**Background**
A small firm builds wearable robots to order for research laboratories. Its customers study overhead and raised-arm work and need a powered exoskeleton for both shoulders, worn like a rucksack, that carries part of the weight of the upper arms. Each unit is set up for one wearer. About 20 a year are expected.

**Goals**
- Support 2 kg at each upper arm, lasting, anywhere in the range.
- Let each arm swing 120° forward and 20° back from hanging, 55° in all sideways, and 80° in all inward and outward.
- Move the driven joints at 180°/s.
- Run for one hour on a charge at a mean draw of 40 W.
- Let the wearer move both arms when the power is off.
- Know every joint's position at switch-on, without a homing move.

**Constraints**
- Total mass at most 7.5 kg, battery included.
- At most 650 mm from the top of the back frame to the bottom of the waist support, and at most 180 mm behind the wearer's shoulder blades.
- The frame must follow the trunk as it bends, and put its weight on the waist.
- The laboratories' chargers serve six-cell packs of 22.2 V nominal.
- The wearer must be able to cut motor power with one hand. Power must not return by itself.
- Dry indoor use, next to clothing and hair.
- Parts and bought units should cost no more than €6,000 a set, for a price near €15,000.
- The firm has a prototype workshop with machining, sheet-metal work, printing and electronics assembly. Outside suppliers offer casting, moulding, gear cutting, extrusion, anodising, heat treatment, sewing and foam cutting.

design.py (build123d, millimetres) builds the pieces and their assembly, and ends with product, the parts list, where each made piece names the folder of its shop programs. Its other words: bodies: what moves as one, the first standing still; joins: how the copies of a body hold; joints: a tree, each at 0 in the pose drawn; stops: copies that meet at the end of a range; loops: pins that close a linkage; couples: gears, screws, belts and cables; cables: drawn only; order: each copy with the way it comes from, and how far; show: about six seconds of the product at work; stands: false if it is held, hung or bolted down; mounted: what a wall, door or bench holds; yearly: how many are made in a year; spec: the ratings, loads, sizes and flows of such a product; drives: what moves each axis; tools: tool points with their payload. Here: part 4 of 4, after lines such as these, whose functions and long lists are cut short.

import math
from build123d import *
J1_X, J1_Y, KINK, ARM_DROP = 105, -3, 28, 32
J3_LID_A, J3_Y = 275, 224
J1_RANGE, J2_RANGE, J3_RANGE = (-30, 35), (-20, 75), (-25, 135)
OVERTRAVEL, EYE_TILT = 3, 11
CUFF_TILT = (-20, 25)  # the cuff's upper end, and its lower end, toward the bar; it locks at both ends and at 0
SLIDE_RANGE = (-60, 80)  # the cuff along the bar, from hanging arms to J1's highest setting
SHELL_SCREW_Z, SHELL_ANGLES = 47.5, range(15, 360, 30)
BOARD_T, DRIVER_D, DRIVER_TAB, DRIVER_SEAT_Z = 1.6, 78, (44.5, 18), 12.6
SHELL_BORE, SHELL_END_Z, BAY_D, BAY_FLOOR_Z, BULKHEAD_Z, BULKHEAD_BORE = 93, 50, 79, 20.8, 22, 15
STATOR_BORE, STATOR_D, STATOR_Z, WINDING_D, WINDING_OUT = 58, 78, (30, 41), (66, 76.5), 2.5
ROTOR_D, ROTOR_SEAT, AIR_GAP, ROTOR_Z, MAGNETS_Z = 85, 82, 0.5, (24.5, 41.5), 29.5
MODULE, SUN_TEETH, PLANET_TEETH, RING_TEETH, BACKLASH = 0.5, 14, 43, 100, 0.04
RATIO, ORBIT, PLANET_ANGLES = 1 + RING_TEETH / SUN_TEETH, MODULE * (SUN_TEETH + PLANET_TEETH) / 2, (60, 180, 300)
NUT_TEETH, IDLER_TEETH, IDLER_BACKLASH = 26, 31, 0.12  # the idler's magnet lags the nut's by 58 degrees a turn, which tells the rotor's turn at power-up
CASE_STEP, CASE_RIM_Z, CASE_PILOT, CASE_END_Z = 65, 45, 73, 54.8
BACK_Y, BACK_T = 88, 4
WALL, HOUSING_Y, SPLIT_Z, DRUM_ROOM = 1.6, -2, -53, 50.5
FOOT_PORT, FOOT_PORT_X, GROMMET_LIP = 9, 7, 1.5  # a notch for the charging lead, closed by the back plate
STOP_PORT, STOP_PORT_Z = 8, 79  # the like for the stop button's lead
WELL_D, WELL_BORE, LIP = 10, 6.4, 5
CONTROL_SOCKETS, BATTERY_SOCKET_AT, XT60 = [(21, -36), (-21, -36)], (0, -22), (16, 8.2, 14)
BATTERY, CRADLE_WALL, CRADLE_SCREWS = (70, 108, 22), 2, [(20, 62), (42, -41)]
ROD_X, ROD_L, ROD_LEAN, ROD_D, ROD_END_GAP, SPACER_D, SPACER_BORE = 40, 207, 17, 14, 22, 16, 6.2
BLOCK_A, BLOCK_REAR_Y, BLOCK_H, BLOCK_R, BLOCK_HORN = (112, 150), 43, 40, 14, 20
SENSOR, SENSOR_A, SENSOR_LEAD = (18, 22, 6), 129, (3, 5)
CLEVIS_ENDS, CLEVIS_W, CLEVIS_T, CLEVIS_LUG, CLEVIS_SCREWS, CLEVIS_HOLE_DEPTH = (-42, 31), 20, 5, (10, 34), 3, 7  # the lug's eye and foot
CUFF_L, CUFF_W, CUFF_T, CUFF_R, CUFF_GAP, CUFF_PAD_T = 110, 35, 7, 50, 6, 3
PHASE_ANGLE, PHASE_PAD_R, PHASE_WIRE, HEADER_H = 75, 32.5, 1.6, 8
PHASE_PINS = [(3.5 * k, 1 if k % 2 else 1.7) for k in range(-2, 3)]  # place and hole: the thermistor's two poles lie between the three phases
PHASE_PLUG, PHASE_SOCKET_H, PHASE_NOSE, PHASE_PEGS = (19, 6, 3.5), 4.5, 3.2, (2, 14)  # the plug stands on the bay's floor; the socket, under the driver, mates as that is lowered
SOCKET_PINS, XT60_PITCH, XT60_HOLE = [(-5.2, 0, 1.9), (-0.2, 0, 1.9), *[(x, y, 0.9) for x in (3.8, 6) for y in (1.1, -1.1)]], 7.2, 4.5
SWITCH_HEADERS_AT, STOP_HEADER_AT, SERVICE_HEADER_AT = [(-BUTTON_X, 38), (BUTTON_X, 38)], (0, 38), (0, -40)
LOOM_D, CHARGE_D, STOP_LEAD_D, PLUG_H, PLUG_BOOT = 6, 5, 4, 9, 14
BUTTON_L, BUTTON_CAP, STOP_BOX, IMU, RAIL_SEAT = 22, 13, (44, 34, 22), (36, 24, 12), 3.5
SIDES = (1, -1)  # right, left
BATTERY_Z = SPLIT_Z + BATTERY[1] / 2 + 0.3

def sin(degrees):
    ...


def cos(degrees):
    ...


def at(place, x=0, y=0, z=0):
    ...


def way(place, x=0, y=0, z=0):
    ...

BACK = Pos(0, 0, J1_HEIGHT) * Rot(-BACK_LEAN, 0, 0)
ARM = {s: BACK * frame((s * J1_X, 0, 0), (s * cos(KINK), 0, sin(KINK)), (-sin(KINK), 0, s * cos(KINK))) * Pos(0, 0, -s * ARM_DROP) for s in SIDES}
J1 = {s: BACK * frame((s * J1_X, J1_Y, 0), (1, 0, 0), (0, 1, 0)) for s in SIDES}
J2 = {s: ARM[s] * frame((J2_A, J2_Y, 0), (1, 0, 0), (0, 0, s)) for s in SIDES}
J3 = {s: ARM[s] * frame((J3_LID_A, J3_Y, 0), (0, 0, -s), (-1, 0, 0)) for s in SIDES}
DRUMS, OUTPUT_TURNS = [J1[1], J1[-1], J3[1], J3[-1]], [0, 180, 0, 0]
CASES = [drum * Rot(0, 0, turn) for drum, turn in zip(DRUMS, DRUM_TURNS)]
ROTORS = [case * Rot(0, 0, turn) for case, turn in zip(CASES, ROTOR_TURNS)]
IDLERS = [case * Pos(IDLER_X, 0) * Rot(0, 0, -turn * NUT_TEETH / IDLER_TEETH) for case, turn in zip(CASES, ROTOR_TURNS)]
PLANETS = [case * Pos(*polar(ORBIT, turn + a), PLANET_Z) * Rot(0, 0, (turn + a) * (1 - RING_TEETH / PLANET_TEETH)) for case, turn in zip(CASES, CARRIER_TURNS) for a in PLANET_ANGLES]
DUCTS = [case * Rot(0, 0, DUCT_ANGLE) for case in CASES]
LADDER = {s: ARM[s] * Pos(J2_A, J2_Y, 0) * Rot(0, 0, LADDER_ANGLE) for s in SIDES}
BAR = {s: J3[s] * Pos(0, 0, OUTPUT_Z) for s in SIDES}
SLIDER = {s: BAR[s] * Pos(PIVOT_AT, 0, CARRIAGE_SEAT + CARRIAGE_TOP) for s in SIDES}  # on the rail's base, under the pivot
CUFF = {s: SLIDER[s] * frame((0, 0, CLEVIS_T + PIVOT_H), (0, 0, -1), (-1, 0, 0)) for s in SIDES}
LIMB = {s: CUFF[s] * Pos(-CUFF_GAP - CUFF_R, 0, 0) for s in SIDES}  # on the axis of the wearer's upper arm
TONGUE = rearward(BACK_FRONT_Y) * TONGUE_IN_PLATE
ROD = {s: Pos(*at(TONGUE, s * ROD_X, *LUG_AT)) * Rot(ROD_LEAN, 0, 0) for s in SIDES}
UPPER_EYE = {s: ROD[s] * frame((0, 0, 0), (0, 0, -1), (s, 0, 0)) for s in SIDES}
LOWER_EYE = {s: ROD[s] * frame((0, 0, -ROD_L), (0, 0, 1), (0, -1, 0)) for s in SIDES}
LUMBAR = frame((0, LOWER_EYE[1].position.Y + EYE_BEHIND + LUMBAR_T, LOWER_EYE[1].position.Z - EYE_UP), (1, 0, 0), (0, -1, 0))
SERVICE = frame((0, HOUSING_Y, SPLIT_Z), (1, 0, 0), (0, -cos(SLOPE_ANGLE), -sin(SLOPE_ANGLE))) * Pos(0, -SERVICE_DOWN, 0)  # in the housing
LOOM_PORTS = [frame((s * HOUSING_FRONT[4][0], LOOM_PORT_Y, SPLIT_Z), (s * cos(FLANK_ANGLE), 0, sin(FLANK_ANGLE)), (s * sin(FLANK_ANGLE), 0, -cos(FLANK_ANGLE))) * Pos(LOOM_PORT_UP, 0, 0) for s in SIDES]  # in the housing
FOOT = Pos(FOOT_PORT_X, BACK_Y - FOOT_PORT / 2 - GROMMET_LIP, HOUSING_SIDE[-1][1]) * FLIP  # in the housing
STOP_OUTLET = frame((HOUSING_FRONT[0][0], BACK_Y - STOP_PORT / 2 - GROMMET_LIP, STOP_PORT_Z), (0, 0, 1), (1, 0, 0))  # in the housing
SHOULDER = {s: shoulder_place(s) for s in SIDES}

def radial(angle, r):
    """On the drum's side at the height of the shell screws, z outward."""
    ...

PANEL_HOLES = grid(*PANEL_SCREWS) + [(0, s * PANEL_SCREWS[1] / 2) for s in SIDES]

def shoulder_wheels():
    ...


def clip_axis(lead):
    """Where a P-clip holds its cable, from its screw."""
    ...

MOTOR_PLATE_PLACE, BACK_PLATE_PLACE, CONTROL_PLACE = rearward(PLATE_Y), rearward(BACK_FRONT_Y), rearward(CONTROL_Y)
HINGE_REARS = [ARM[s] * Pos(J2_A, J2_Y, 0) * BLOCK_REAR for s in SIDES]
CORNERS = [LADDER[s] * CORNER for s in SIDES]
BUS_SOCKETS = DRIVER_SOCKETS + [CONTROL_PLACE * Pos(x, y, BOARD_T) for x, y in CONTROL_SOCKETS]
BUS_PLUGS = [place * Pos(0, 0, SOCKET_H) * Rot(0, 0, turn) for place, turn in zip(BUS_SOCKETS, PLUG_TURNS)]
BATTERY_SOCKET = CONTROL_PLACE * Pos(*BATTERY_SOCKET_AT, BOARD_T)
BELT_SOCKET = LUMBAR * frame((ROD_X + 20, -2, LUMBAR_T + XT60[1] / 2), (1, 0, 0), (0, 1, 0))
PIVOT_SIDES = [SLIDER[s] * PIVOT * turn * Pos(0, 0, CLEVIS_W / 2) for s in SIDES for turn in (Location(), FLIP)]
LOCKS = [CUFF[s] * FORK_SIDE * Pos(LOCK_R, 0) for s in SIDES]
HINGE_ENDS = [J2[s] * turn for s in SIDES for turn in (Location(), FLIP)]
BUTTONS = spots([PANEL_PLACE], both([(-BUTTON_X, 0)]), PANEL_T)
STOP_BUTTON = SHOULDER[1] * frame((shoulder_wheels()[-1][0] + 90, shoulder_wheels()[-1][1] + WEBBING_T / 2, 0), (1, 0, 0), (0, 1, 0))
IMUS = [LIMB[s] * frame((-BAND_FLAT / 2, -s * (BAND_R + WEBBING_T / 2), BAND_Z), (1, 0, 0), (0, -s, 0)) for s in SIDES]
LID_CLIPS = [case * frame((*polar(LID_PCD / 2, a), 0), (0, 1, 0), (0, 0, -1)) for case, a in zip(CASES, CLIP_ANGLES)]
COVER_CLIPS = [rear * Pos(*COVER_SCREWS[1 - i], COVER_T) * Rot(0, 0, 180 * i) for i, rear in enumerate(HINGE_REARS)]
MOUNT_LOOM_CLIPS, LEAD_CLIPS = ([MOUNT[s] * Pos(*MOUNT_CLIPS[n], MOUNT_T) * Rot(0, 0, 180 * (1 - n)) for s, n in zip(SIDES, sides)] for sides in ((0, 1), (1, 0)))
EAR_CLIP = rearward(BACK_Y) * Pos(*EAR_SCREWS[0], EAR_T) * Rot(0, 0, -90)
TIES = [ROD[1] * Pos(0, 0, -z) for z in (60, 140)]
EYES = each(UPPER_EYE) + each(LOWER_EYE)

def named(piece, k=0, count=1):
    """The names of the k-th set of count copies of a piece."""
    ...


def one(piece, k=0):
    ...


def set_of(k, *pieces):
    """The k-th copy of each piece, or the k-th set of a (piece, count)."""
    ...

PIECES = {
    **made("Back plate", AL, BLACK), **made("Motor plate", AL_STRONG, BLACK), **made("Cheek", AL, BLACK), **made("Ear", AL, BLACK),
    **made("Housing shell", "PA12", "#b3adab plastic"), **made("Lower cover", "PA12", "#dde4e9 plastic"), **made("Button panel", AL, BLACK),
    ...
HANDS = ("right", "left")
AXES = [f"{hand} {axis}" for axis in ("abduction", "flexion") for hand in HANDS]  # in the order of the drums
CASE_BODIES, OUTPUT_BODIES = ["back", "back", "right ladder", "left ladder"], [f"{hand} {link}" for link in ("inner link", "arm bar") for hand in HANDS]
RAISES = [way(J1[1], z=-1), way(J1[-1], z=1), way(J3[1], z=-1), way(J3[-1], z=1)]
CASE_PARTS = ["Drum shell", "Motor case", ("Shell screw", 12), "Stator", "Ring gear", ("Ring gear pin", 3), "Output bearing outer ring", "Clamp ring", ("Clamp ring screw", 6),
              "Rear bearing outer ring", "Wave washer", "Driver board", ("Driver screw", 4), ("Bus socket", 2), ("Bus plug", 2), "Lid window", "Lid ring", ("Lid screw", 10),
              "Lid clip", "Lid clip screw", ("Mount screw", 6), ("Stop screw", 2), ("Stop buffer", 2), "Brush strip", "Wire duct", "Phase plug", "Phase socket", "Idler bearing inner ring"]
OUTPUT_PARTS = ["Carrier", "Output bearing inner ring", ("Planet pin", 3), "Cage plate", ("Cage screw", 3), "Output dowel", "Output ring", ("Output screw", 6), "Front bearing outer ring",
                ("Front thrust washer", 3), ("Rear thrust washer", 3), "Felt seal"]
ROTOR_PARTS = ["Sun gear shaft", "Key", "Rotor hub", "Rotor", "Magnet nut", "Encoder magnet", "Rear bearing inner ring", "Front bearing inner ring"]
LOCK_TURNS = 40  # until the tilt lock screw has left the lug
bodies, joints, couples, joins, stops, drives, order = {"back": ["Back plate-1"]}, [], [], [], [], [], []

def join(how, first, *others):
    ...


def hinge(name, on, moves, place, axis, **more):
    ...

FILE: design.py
def put(copies, place, z=1, travel=40, x=0, y=0):
    return {"put": copies, "from": way(place, x, y, z), "travel": travel}


def put_by(copies, place, *moves):
    """moves: the straight moves from its seat outward, in the frame of place."""
    return {"put": copies, "path": [[round(v * Vector(move).length, 4) for v in way(place, *move)] for move in moves]}


def group(name, first, *steps):
    return {"group": name, "steps": [{"put": first}, *steps]}


for i, (s, hand) in enumerate(zip(SIDES, HANDS)):
    link, ladder_body, bar = OUTPUT_BODIES[i], CASE_BODIES[i + 2], OUTPUT_BODIES[i + 2]
    bodies[link] = [f"{hand.capitalize()} inner link-1", *set_of(i, *OUTPUT_PARTS, "Hinge block", ("Hinge block screw", 2), "Hinge encoder", "Grommet", "Hinge cover", "Hinge cover screw",
                                                                  ("Hinge bearing outer ring", 2), ("Hinge thrust washer", 2), "Loom clip", "Clip screw")]
    bodies[ladder_body] = set_of(i, "Ladder link", "Motor mount", "Corner dowel", ("Corner screw", 2), "Hinge pin", "Hinge washer", "Hinge nut", "Hinge sleeve", "Hinge magnet", ("Hinge bearing inner ring", 2), "Encoder lead clip")
    bodies[ladder_body] += set_of(i + 2, *CASE_PARTS, "Loom clip", "Clip screw") + named("Clip screw", i + 4)
    bodies[bar] = set_of(i, "Arm bar", "Rail block", ("Rail block screw", 4), ("Slide stop pin", 4), ("Slide buffer", 4)) + set_of(i + 2, *OUTPUT_PARTS)
    bodies[f"{hand} slider"] = set_of(i, "Rail", "Cuff carrier", ("Cuff carrier screw", CLEVIS_SCREWS), "Rail hook", "Rail hook screw", ("Cuff screw", 2), ("Friction washer", 2))
    bodies[f"{hand} cuff"] = set_of(i, "Cuff", "Cuff pad", ("Arm band", 2), "Arm sensor", "Tilt lock insert")
    bodies[f"{hand} tilt lock"] = set_of(i, "Tilt lock screw")
    bodies[f"{hand} rod"] = [one("Support rod", i), *[name for k in (i, i + 2) for name in set_of(k, "Rod end", "Jam nut", "Rod plug")]]
    hinge(AXES[i], "back", link, J1[s], RAISES[i], range=J1_RANGE)
    hinge(f"{hand} rotation", link, ladder_body, J2[s], way(ARM[s], z=1), range=J2_RANGE, holds_by="posed", after={AXES[i]: 20})  # free: the wearer's arm holds it; it turns fully in once the raised arm has taken the cuff clear of the straps
    hinge(AXES[i + 2], ladder_body, bar, J3[s], RAISES[i + 2], range=J3_RANGE)
    joints.append({"name": f"{hand} cuff slide", "type": "slide", "on": bar, "moves": f"{hand} slider", "at": at(SLIDER[s]), "axis": way(BAR[s], x=1), "range": SLIDE_RANGE, "holds_by": "posed"})  # free: the wearer's arm places it, and off the wearer it runs down onto its buffers
    joints.append({"name": f"{hand} tilt lock", "type": "screw", "on": f"{hand} cuff", "moves": f"{hand} tilt lock", "at": at(LOCKS[i]), "axis": way(LOCKS[i], z=1), "pitch": 0.7, "range": (0, 360 * LOCK_TURNS), "comes_out": True})
    hinge(f"{hand} cuff tilt", f"{hand} slider", f"{hand} cuff", CUFF[s], way(CUFF[s], y=-1), range=CUFF_TILT, after={f"{hand} tilt lock": 360 * LOCK_TURNS}, holds_by=set_of(i, "Tilt lock screw", "Cuff carrier"))
    joints.append({"name": f"{hand} rod eye", "type": "ball", "on": "back", "moves": f"{hand} rod", "at": at(ROD[s]), "axis": way(ROD[s], z=1), "range": (-EYE_TILT, EYE_TILT), "holds_by": "hand"})  # the wearer's trunk places rods and lumbar plate
    for name, limits, between in ((f"{hand} rotation", J2_RANGE, ("Ladder link", "Hinge block")), (f"{hand} cuff tilt", CUFF_TILT, ("Cuff", "Cuff carrier"))):
        stops += [{"joint": name, "at": end, "between": set_of(i, *between)} for end in limits]
    stops += [{"joint": f"{hand} cuff slide", "at": end, "between": [one(hook, i), one("Slide buffer", 4 * i + n)]} for end, hook, n in zip(SLIDE_RANGE, ("Cuff carrier", "Rail hook"), (0, 2))]
    join("press", one("Hinge block", i), *named("Hinge bearing outer ring", i, 2))
    join("glue", one("Hinge block", i), *named("Hinge thrust washer", i, 2))
    join("glue", one("Hinge sleeve", i), one("Hinge magnet", i))
    join("glue", one("Hinge block", i), one("Hinge encoder", i))
    join("press", one("Hinge block", i), one("Grommet", i))  # rubber, pushed in by hand
    join("press", one("Motor mount", i), one("Corner dowel", i))
    join("press", one("Arm bar", i), *named("Slide stop pin", i, 4))
    joins += [[pin, sleeve, "glue"] for pin, sleeve in zip(named("Slide stop pin", i, 4), named("Slide buffer", i, 4))]
    join("press", one("Cuff", i), one("Tilt lock insert", i))  # melted in
    join("glue", one("Cuff", i), one("Cuff pad", i))
    join("glue", one("Support rod", i), one("Rod plug", i), one("Rod plug", i + 2))
    joins += [[band, one("Cuff", i), "tie"] for band in named("Arm band", i, 2)]  # threaded through a bridge and closed by hook and loop
    join("glue", one("Arm band", 2 * i), one("Arm sensor", i))  # a hook pad holds it on the band
    join("sew", one("Chest strap", i), one("Shoulder strap", i))
    join("sew", one("Chest strap", i), "Buckle-1")
    join("clamp", one("Strap adjuster", i), one("Shoulder strap", i))
    join("clamp", one("Chest adjuster", i), one("Chest strap", i))
    join("sew", "Back strap-1", one("Chest adjuster", i))  # round the adjuster's bar
    join("sew", one("Belt", i), "Buckle-2")

bodies["lumbar plate"] = ["Lumbar plate-1", "Lumbar pad-1", "Buckle-2", "Parking socket-1", "Supply plug-2", *set_of(0, ("Lumbar boss", 2), ("Lumbar screw", 4), ("Lower eye bolt", 2), ("Belt", 2)), *named("Rod end ball", 1, 2)]
joints.append({"name": "lumbar eye", "type": "ball", "on": "right rod", "moves": "lumbar plate", "at": at(LOWER_EYE[1]), "axis": way(ROD[1], z=1), "range": (-EYE_TILT, EYE_TILT), "holds_by": "hand"})  # the belt holds it on the wearer
join("glue", "Back plate-1", "Back pad-1", "Battery cushion-1")
join("glue", "Strap keeper-1", "Bracket pad-1")
join("glue", "Lumbar plate-1", "Lumbar pad-1", "Parking socket-1")
join("press", "Housing shell-1", *named("Insert", 0, len(PANEL_HOLES)))  # the knurled inserts are melted in
join("solder", "Control board-1", "Supply socket-1", *named("Bus socket", 4, 2))
join("clamp", "Emergency stop button-1", "Shoulder strap-1")
bodies["right rod"] += named("Cable tie", 0, 2)
joins += [[tie, "Support rod-1", "tie"] for tie in named("Cable tie", 0, 2)]
joins += [[one("Bus socket", k), one("Bus plug", k), "snap"] for k in range(len(BUS_SOCKETS))]
joins += [["Supply socket-1", "Supply plug-1", "press"], ["Parking socket-1", "Supply plug-2", "press"]]  # plugged, and pulled out by hand

for k, (axis, drum) in enumerate(zip(AXES, DRUMS)):
    bodies[f"{axis} rotor"] = set_of(k, *ROTOR_PARTS)
    hinge(f"{axis} rotor", CASE_BODIES[k], f"{axis} rotor", drum, RAISES[k])
    for j in range(3):
        name, n = f"{axis} planet {j + 1}", 3 * k + j
        bodies[name] = set_of(n, "Planet gear", "Needle bearing")
        hinge(name, OUTPUT_BODIES[k], name, PLANETS[n], RAISES[k])
        couples.append({"follows": name, "drive": axis, "ratio": -RING_TEETH / PLANET_TEETH, "between": [one("Planet gear", n), one("Ring gear", k)], "planet": True})
        join("press", one("Planet gear", n), one("Needle bearing", n))
    couples.append({"follows": f"{axis} rotor", "drive": axis, "ratio": RATIO, "between": [one("Sun gear shaft", k), one("Planet gear", 3 * k)], "planet": True})
    bodies[f"{axis} idler"] = set_of(k, "Idler gear", "Idler magnet", "Idler bearing outer ring")
    hinge(f"{axis} idler", CASE_BODIES[k], f"{axis} idler", IDLERS[k], RAISES[k])
    couples.append({"follows": f"{axis} idler", "drive": f"{axis} rotor", "ratio": -NUT_TEETH / IDLER_TEETH, "between": set_of(k, "Idler gear", "Magnet nut")})
    join("press", one("Idler gear", k), *set_of(k, "Idler magnet", "Idler bearing outer ring"))
    # Rated: 1.65 N m through 8.14:1 at 95%. Peak: the driver limits the current to 11 A, 2.2 N m at the rotor
    drives.append({"joint": axis, "by": set_of(k, "Stator", "Rotor"), "rated": 12.75, "peak": 17, "speed": 180, "brake": False})
    join("glue", one("Motor case", k), *set_of(k, "Stator", "Wire duct"))
    join("glue", one("Drum shell", k), *set_of(k, "Phase plug", "Idler bearing inner ring"))
    join("press", one("Phase plug", k), one("Phase socket", k))  # plugged
    join("press", one("Carrier", k), *set_of(k, ("Planet pin", 3), "Output dowel", "Front bearing outer ring"))
    join("glue", one("Output ring", k), one("Felt seal", k))
    join("glue", "Motor plate-1" if k < 2 else one("Motor mount", k - 2), one("Brush strip", k))
    join("press", one("Sun gear shaft", k), one("Key", k))
    join("glue", one("Magnet nut", k), one("Encoder magnet", k))
    join("glue", one("Rotor hub", k), one("Rotor", k))
    join("solder", one("Driver board", k), *set_of(k, ("Bus socket", 2), "Phase socket"))
    joins += [[stop, sleeve, "glue"] for stop, sleeve in zip(named("Stop screw", k, 2), named("Stop buffer", k, 2))]


# ---- Order of assembly
def actuator_steps(k):
    drum, axis = DRUMS[k], AXES[k]
    front, rear = (lambda *pieces: put(set_of(k, *pieces), drum, 1, 50)), (lambda *pieces: put(set_of(k, *pieces), drum, -1, 50))
    planets = [f"{axis} planet {j + 1}" for j in range(3)]
    return [*[group(name, named("Planet gear", 3 * k + j), put(named("Needle bearing", 3 * k + j), drum)) for j, name in enumerate(planets)],
            group(f"{axis} carrier", set_of(k, "Carrier"), rear("Front bearing outer ring", "Front bearing inner ring"), front(("Planet pin", 3), "Output dowel"),
                  front("Output bearing inner ring", "Output bearing outer ring"), rear(("Front thrust washer", 3)), *[put([f"@{name}"], drum, -1) for name in planets],
                  rear(("Rear thrust washer", 3)), rear("Cage plate"), rear(("Cage screw", 3)), rear("Sun gear shaft")),
            group(f"{axis} rotor", set_of(k, "Rotor hub"), front("Rotor")),
            group(f"{axis} nut", set_of(k, "Magnet nut"), rear("Encoder magnet")),
            group(f"{axis} output ring", set_of(k, "Output ring"), rear("Felt seal")),
            group(f"{axis} driver", set_of(k, "Driver board"), rear(("Bus socket", 2)), front("Phase socket")),
            group(f"{axis} idler", set_of(k, "Idler gear"), front("Idler bearing outer ring", "Idler bearing inner ring"), rear("Idler magnet")),
            group(f"{axis} actuator", set_of(k, "Motor case"), front(("Ring gear pin", 3)), front("Ring gear"), front("Wave washer"), front("Rear bearing outer ring", "Rear bearing inner ring"),
                  put([f"@{axis} carrier"], drum), front("Clamp ring"), front(("Clamp ring screw", 6)), rear("Stator"), rear("Wire duct"),
                  put_by(set_of(k, "Key"), ROTORS[k], (1.5, 0, 0), (0, 0, -20)), put([f"@{axis} rotor"], drum, -1), put([f"@{axis} nut"], drum, -1), rear("Drum shell"),
                  *[put([name], CASES[k] * radial(a, 0), 1, 15) for name, a in zip(named("Shell screw", k, 12), SHELL_ANGLES)],
                  rear("Phase plug"), put([f"@{axis} idler"], drum, -1),
                  put([f"@{axis} driver"], drum, -1), rear(("Driver screw", 4)), rear("Lid window"), rear("Lid ring"), rear(("Lid screw", 10)))]


def mounting_steps(k, link):
    front = lambda *copies: put(list(copies), DRUMS[k], 1, 25)
    return [*[group(f"stop {n + 1}", named("Stop screw", n), front(one("Stop buffer", n))) for n in (2 * k, 2 * k + 1)],
            put([f"@{AXES[k]} actuator"], DRUMS[k], -1, 60), front(*named("Mount screw", k, 6)), front(one("Brush strip", k)), front(f"@stop {2 * k + 1}", f"@stop {2 * k + 2}"), front(f"@{AXES[k]} output ring"),
            front(link), front(*named("Output screw", k, 6))]


def arm_steps(i):
    s, hand = SIDES[i], HANDS[i]
    on = lambda place, *pieces, z=1, travel=25: put(set_of(i, *pieces), place, z, travel)
    bearing = lambda j: [one("Hinge bearing outer ring", 2 * i + j), one("Hinge bearing inner ring", 2 * i + j)]
    pivots = (2 * i, 2 * i + 1)
    return [group(f"{hand} sleeve", set_of(i, "Hinge sleeve"), on(J2[s], "Hinge magnet")),
            group(f"{hand} hinge", set_of(i, "Hinge block"), put(bearing(1), J2[s], -1), put([f"@{hand} sleeve"], J2[s]), put(bearing(0), J2[s]),
                  *[put(named("Hinge thrust washer", n), HINGE_ENDS[n], 1, 10) for n in pivots],
                  put(set_of(i, "Ladder link"), LADDER[s], 0, 50, x=1), on(J2[s], "Hinge pin", travel=70), on(J2[s], "Hinge washer", z=-1), on(J2[s], "Hinge nut", z=-1),
                  put(set_of(i, "Grommet"), ARM[s], 0, 20, x=1), on(HINGE_REARS[i], "Hinge encoder"), on(HINGE_REARS[i], "Hinge cover"), on(HINGE_REARS[i], "Hinge cover screw")),
            group(f"{hand} cuff", set_of(i, "Cuff"), put(set_of(i, "Cuff pad"), CUFF[s], 0, 20, x=-1), on(LOCKS[i], "Tilt lock insert", z=-1)),
            *[group(f"cuff screw {n + 1}", named("Cuff screw", n), put(named("Friction washer", n), PIVOT_SIDES[n], -1, 25)) for n in pivots],
            # The guide comes with its block on its rail, and the two hooks keep it there.
            group(f"{hand} guide", set_of(i, "Rail", "Rail block"), on(BAR[s], "Cuff carrier", "Rail hook"), on(BAR[s], ("Cuff carrier screw", CLEVIS_SCREWS), "Rail hook screw", z=-1)),
            group(f"{hand} bar", set_of(i, "Arm bar"), on(BAR[s], ("Slide stop pin", 4)), on(BAR[s], ("Slide buffer", 4))),
            group(f"{hand} flexion unit", set_of(i, "Motor mount"), on(CORNERS[i], "Corner dowel"), *mounting_steps(i + 2, f"@{hand} bar"),
                  put([f"@{hand} guide"], BAR[s]), on(BAR[s], ("Rail block screw", 4), z=-1),
                  put([f"@{hand} cuff"], BAR[s]), *[put([f"@cuff screw {n + 1}"], PIVOT_SIDES[n], 1, 25) for n in pivots], on(LOCKS[i], "Tilt lock screw", travel=40)),
            put([f"@{hand} hinge"], BACK, 0, 40, y=1), put(set_of(i, ("Hinge block screw", 2)), BACK, 0, 25, y=-1),
            put([f"@{hand} flexion unit"], BACK, 0, 40, y=1), on(CORNERS[i], ("Corner screw", 2))]


def rod_steps(i):
    s, hand = SIDES[i], HANDS[i]
    ends = [group(f"{hand} {name} eye", set_of(k, "Rod end", "Rod end ball"), put(named("Jam nut", k), EYES[k], 0, 25, x=1)) for name, k in (("upper", i), ("lower", i + 2))]
    return [*ends, group(f"{hand} rod", set_of(i, "Support rod"), put(named("Rod plug", i), ROD[s], 1, 25), put(named("Rod plug", i + 2), ROD[s], -1, 25),
                         put([f"@{hand} upper eye"], ROD[s], 1, 25), put([f"@{hand} lower eye"], ROD[s], -1, 25)),
            put(set_of(i, "Rod spacer"), UPPER_EYE[s]), put([f"@{hand} rod"], UPPER_EYE[s]), put(set_of(i, "Upper eye bolt"), UPPER_EYE[s], 1, 45)]


def from_rear(*copies, travel=40):
    return put(list(copies), BACK, 0, travel, y=-1)


def from_front(*copies, travel=40):
    return put(list(copies), BACK, 0, travel, y=1)


def plug_in(*sockets):
    return [put([one("Bus plug", k)], BUS_SOCKETS[k], 1, 12) for k in sockets]


def clamp_looms():
    """Each P-clip is sprung over its cable, and then screwed down."""
    clips = [*named("Lid clip", 0, 4), *named("Loom clip", 0, 4), *named("Encoder lead clip", 0, 2)]
    screws = [*named("Lid clip screw", 0, 4), *named("Clip screw", 0, 6)]
    return [put([name], place, 1, 15) for place, *names in zip(LID_CLIPS + COVER_CLIPS + MOUNT_LOOM_CLIPS + LEAD_CLIPS, clips, screws) for name in names]


order = [*[step for k in range(4) for step in actuator_steps(k)], {"put": ["Motor plate-1"]}, *mounting_steps(0, "Right inner link-1"), *mounting_steps(1, "Left inner link-1"),
         from_front(*named("Cheek", 0, 2)), from_rear(*named("Cheek screw", 0, 8)), from_rear(*named("Standoff", 0, 4)),
         group("control board", ["Control board-1"], from_rear("Supply socket-1", *named("Bus socket", 4, 2))), from_rear("@control board"), from_rear(*named("Control board screw", 0, 4)),
         group("back plate", ["Back plate-1"], from_rear("Battery cushion-1"), from_rear("Battery cradle-1"), from_rear(*named("Cradle screw", 0, 4)),
               from_rear(*named("Ear", 0, 2)), from_rear(*named("Ear screw", 0, 3)), put(["Lower bracket-1"], TONGUE, -1), put(named("Bracket screw", 0, 4), TONGUE)),
         from_front("@back plate"), from_front(*named("Back plate screw", 0, 8)), from_front("Back pad-1"),
         *arm_steps(0), *arm_steps(1), *rod_steps(0), *rod_steps(1),
         group("lumbar plate", ["Lumbar plate-1"], put([*named("Lumbar boss", 0, 2), "Parking socket-1"], LUMBAR), put(named("Lumbar screw", 0, 4), LUMBAR, -1), put(["Lumbar pad-1"], LUMBAR, -1)),
         put(["@lumbar plate"], LOWER_EYE[1], -1), put(named("Lower eye bolt", 0, 2), LOWER_EYE[1]),
         *plug_in(1, *range(3, len(BUS_SOCKETS))),
         group("housing", ["Housing shell-1"], from_rear(*named("Insert", 0, len(PANEL_HOLES))), from_front("Stop lead grommet-1", travel=15)),  # with the stop button's lead in it
         from_rear("@housing", travel=100), from_rear(*named("Housing screw", 0, 6), travel=70),
         *[put([one("Loom grommet", i)], BACK * port, 1, 10) for i, port in enumerate(LOOM_PORTS)], *plug_in(0, 2), *clamp_looms(), from_rear("Stop lead clip-1"), from_rear("Ear clip screw-1"),
         put(["Battery-1"], BACK, -1, 115), put_by(["Supply plug-1"], BACK, (0, -8, 0), (0, 0, -45)),
         group("lower cover", ["Lower cover-1"], put(["Service socket-1"], BACK * SERVICE, -1, 10), put(named("Service socket screw", 0, 4), BACK * SERVICE), from_front("Charging lead grommet-1", travel=15)),
         put_by(["@lower cover"], BACK, (0, 0, -LIP - 1), (0, -100, 0)), from_rear(*named("Housing screw", 3, 2), travel=70),
         put(["Supply plug-2"], BELT_SOCKET, 1, 12), {"put": named("Cable tie", 0, 2), "in_place": "tied"},
         from_front(*named("Buckle", 0, 2), *named("Strap adjuster", 0, 2), *named("Chest adjuster", 0, 2), "Emergency stop button-1"), {"put": ["Back strap-1"], "in_place": "threaded"},
         put(["Strap keeper-1"], TONGUE, -1), put(named("Keeper screw", 0, 2), TONGUE, -1), put(["Bracket pad-1"], TONGUE, -1),
         *[{"put": named(strap, 0, count), "in_place": "threaded"} for strap, count in (("Chest strap", 2), ("Belt", 2), ("Shoulder strap", 2), ("Arm band", 4))],

         *[put([one("Arm sensor", i)], IMUS[i]) for i in range(2)],
         # Last of all: the leads of the stop button and of both switches are plugged in through the window.
         group("button panel", ["Button panel-1"], from_rear("Power switch-1", "Power switch cap-1"), from_rear("Mode switch-1", "Mode switch cap-1"), from_front(*named("Switch nut", 0, 2))),
         from_rear("@button panel"), from_rear(*named("Panel screw", 0, len(PANEL_HOLES)))]


# ---- Cables
def cable(d, finish, *points):
    """points: (body, frame, place in it, direction in it)"""
    return {"d": d, "finish": finish, "through": [[body, at(place, *point), way(place, *heading)] for body, place, point, heading in points]}


def leaves(body, k, out=1):
    return body, BUS_PLUGS[k], (PLUG_BOOT, 0, PLUG_H / 2), (out, 0, 0)


def on_board(x, y, height, heading=(0, 0, -1)):
    return "back", CONTROL_PLACE, (x, y, BOARD_T + height), heading


def in_back(point, heading):
    return "back", BACK, point, heading


def clipped(body, clip, lead, out=1):
    return body, clip, clip_axis(lead), (out, 0, 0)


def arm_cables(i):
    """The loom is clamped on both sides of J1 and of J2, and behind each plug; so is the encoder's lead, by its grommet and a clip."""
    s, link, ladder_body, lead = SIDES[i], OUTPUT_BODIES[i], CASE_BODIES[i + 2], SENSOR_LEAD[0]
    on = lambda body, a, y, h, heading: (body, ARM[s], (a, y, s * h), (*heading[:2], s * heading[2]))
    sensor_y = BLOCK_REAR_Y + SENSOR[2] - SENSOR_LEAD[1] / 2
    return [cable(LOOM_D, "black rubber", leaves("back", 2 * i + 1), clipped("back", LID_CLIPS[i], LOOM_D, s), in_back((s * 190, -26, 16), (s, 0, -0.25)), on(link, 110, 9, -18, (0.1, 1, 0.2)),
                  clipped(link, COVER_CLIPS[i], LOOM_D, s), on(ladder_body, 218, 36, -22, (1, 0.6, 0)), clipped(ladder_body, MOUNT_LOOM_CLIPS[i], LOOM_D, -s),
                  on(ladder_body, J3_LID_A - 23, J3_Y - 73, -6, (1, 0.55, 0.45)), on(ladder_body, J3_LID_A, J3_Y - 58, 9, (0.5, 1, 0.5)), clipped(ladder_body, LID_CLIPS[i + 2], LOOM_D, -s), leaves(ladder_body, 2 * i + 5, -1)),
            cable(lead, "black rubber", on(link, SENSOR_A + SENSOR[0] / 2, sensor_y, 0, (1, 0, 0)), on(link, BLOCK_A[1] + 3, sensor_y, 0, (1, 0, 0)), on(ladder_body, 218, 40, 18, (1, 0.6, 0.1)),
                  clipped(ladder_body, LEAD_CLIPS[i], lead, s), on(ladder_body, J3_LID_A + 5, J3_Y - 40, 41, (0, 1, 0)), leaves(ladder_body, 2 * i + 4, -1))]


def motor_wires(k):
    """Three phases and the thermistor's lead go from the winding through the duct and the bulkhead to their plug. They lie tacked to the bay's floor, and are long enough to be threaded before the shell is on."""
    on = lambda point, heading: (CASE_BODIES[k], DUCTS[k], point, heading)
    r, z, level = SHELL_BORE / 2 - 1.2, CASE_RIM_Z - 0.85, BAY_FLOOR_Z - PHASE_PLUG[2] / 2
    wires = []
    for d, colour, y, pole in ((PHASE_WIRE, "yellow", -2.4, 0), (1.2, "white", -0.9, 1), (PHASE_WIRE, "blue", 0.6, 2), (PHASE_WIRE, "red", 2.3, 4)):
        ducted = [on((x, y, height), heading) for x, height, heading in (
            (WINDING_D[1] / 2 - 1.5, z - 0.2, (1, 0, 0.1)), (ROTOR_D / 2, z, (1, 0, 0)), (r, ROTOR_Z[1] - 0.3, (0, 0, -1)), (r, BULKHEAD_Z + 0.5, (0, 0, -1)), (r - 5, level - 1, (-1, 0, 0)))]
        wires.append(cable(d, f"{colour} plastic", *ducted, on((0, 1.5 * y - 16, BAY_FLOOR_Z - 1), (-1, 0, 0)), on((PHASE_PLUG[1] / 2 - PHASE_PAD_R, PHASE_PINS[pole][0], level), (-1, 0, 0))))
    return wires


def stop_cable():
    cx, cy, r = shoulder_wheels()[-2]
    over = [("back", SHOULDER[1], (cx + (r + 3.2) * cos(a), cy + (r + 3.2) * sin(a), 0), (sin(a), -cos(a), 0)) for a in (90, 45, 0)]
    return cable(STOP_LEAD_D, "black rubber", ("back", STOP_BUTTON, (STOP_BOX[0] / 2, 0, 3), (1, 0, 0)), *over, in_back((102, 101, 142), (-0.9, -0.9, -1)), in_back((86, 81, 116), (-0.25, -0.3, -1)),
                 clipped("back", EAR_CLIP, STOP_LEAD_D), in_back((79, 81.3, 84), (-0.9, 0, -1)), in_back((67, 82, STOP_PORT_Z), (-1, 0.1, 0)), ("back", BACK * STOP_OUTLET, (0, 0, -WALL / 2), (0, 0, -1)), in_back((28, 62, 80), (-0.5, -1, 0)),
                 in_back((9, 36, 77), (-0.4, -0.9, -0.4)), in_back((2, 15, 54), (-0.15, 0, -1)), in_back((0.5, 19.5, 42.5), (-0.05, 1, -1)), on_board(*STOP_HEADER_AT, HEADER_H))


def through_port(i):
    return "back", BACK * LOOM_PORTS[i], (0, 0, -WALL / 2), (0, 0, 1)


def switch_lead(k):
    """Its loop lets the button panel be lifted out before the lead is unplugged."""
    x = SWITCH_HEADERS_AT[k][0]
    return cable(2, "black plastic", ("back", BUTTONS[k], (0, 6, 2.5 - BUTTON_L), (0, 1, 0)), in_back((1.8 * x, 22, 46), (x / 50, 0, 1)), in_back((1.9 * x, 44, 76), (-x / 30, 0.7, 0.6)),
                 in_back((x, 44, 76), (-x / 30, -0.7, -0.6)), in_back((0.8 * x, 19, 51), (-x / 200, -0.1, -1)), on_board(*SWITCH_HEADERS_AT[k], HEADER_H))


PACK_END = BATTERY_Z - BATTERY[1] / 2
# Rails: battery 22.2 V (25.2 V full), 20 A fuse. It feeds the motor rail, 22.2 V, 12 A lasting and 25 A for a second, through a relay and, in series
# with it, a pair of MOSFETs. The stop button has two contacts on a four-core lead, one ahead of both switches' drive and one in its return; either drops
# both, as do the power switch and the controller, and the controller compares the two. Both stay out until the wearer asks for a restart with the mode button.
# The controller then checks that the relay's contact is dead (else it is welded), precharges the rail through 333 ohms, which bear a dead short, and gives up
# if it isn't at 75% in 2 s. It closes the relay, checks that the rail stays put (else a MOSFET is shorted), and only then closes the MOSFETs.
# The logic rail (22.2 V, 0.2 A, 0.5 A fuse) hangs on the power switch alone. It feeds the controller, the drivers' processors and all encoders.
# Each motor (8 A rated, limited to 11 A a phase) hangs on the driver in its own drum by three 0.75 mm2 phase wires and a thermistor lead, in one plug.
# Two encoder chips under that driver read the rotor and its idler; together they give the joint's angle at power-up, in any pose, over 270 degrees.
# One loom a side (2 x 1.5 mm2, a logic core and a CAN pair) runs from the control board to the J1 driver and on to the J3 driver; the hinge encoder hangs on the
# signal poles of the J3 driver's second socket and ends the bus. Switches, stop button and service socket each have a lead to a header of the control board.
# The lead down the right rod is the pack's charging lead, parked in a blank socket. The arm sensors are wireless. There are no brakes and no fans.
# When the motor rail goes dead, a capacitor on each driver holds its three lower transistors on for a few seconds; they short the windings and slow a sinking arm.
cables = [*arm_cables(0), *arm_cables(1), *[wire for k in range(4) for wire in motor_wires(k)], stop_cable(),
          *[cable(LOOM_D, "black rubber", leaves("back", 8 + i), through_port(i), in_back((s * 82, J1_Y + 8, low), (s, -0.6, 0)), leaves("back", 2 * i, -1)) for i, (s, low) in enumerate(zip(SIDES, (-58, -62)))],
          *[cable(3, colour, in_back((x - 5, BACK_Y - 15, PACK_END), (0, 0, -1)), in_back((x - 4, 54, -66), (0, -1, 0)), in_back((x, 16, -50), (0, -1, 0.2)), in_back((x, 3, -33), (0, 0.1, 1)),
                  ("back", BATTERY_SOCKET, (x, 0, XT60[2] + PLUG_H), (0, 0, -1))) for x, colour in ((-XT60_PITCH / 2, "red plastic"), (XT60_PITCH / 2, "black plastic"))],
          switch_lead(0), switch_lead(1),
          cable(3, "grey plastic", ("back", BACK * SERVICE, (0, 0, -WALL - 14), (0, 0, -1)), in_back((-16, 58, -84), (-0.8, -0.1, -0.3)), in_back((-27, 28, -76), (0.5, -0.9, 0.5)),
                in_back((-10, 14, -50), (0.8, 0.1, 0.6)), on_board(*SERVICE_HEADER_AT, HEADER_H)),
          cable(CHARGE_D, "black rubber", in_back((FOOT_PORT_X, BACK_Y - 15, PACK_END), (0, 0, -1)), ("back", BACK * FOOT, (0, 0, -WALL / 2), (0, 0, 1)), in_back((30, 80, -168), (1, 0.1, -1)), in_back((57, 88, -210), (0, 0.4, -1)),
                *[("right rod", tie, (ROD_D / 2 + CHARGE_D / 2, 0, 0), (0, 0, -1)) for tie in TIES], ("lumbar plate", BELT_SOCKET, (0, 0, XT60[2] + PLUG_H), (0, 0, -1)))]


def arms(**angles):
    return {f"{hand} {joint.replace('_', ' ')}": angle for hand in HANDS for joint, angle in angles.items()}


product = {
    "name": "Powered shoulder exoskeleton", "yearly": 20,
    "pieces": PIECES, "bodies": bodies, "joins": joins, "joints": joints, "stops": stops, "couples": couples,
    "loops": [{"between": ["left rod", "lumbar plate"], "type": "ball", "at": at(LOWER_EYE[-1]), "axis": way(LOWER_EYE[-1], z=1)}],
    "drives": drives, "tools": [{"on": one("Cuff", i), "at": at(CUFF[s], -CUFF_GAP), "payload_kg": 2} for i, s in enumerate(SIDES)],
    "cables": cables, "order": order, "stands": False, "mounted": ["Back plate-1"],  # it is worn: the harness holds the back plate on the wearer
    "show": [{"move": arms(abduction=-24, cuff_slide=-50), "seconds": 0.8}, {"move": arms(flexion=90, abduction=15, cuff_slide=0), "seconds": 1.3}, {"move": arms(rotation=-18), "seconds": 0.7},
             {"move": arms(flexion=130, rotation=12, abduction=20, cuff_slide=-25), "seconds": 1}, {"move": arms(flexion=10, rotation=-10, abduction=35, cuff_slide=60), "seconds": 1.4},
             {"move": arms(flexion=0, rotation=0, abduction=0, cuff_slide=0), "seconds": 1}],
    "spec": {"grams": 5800, "volts": 22.2, "watts": 40, "run_hours": 1,
             "loads": [{"on": one("Cuff", i), "newtons": 195, "way": way(BACK, y=-1), "at": at(LIMB[s])} for i, s in enumerate(SIDES)]},  # on the arm's axis: J3's peak torque, with the cuff slid fully in
}
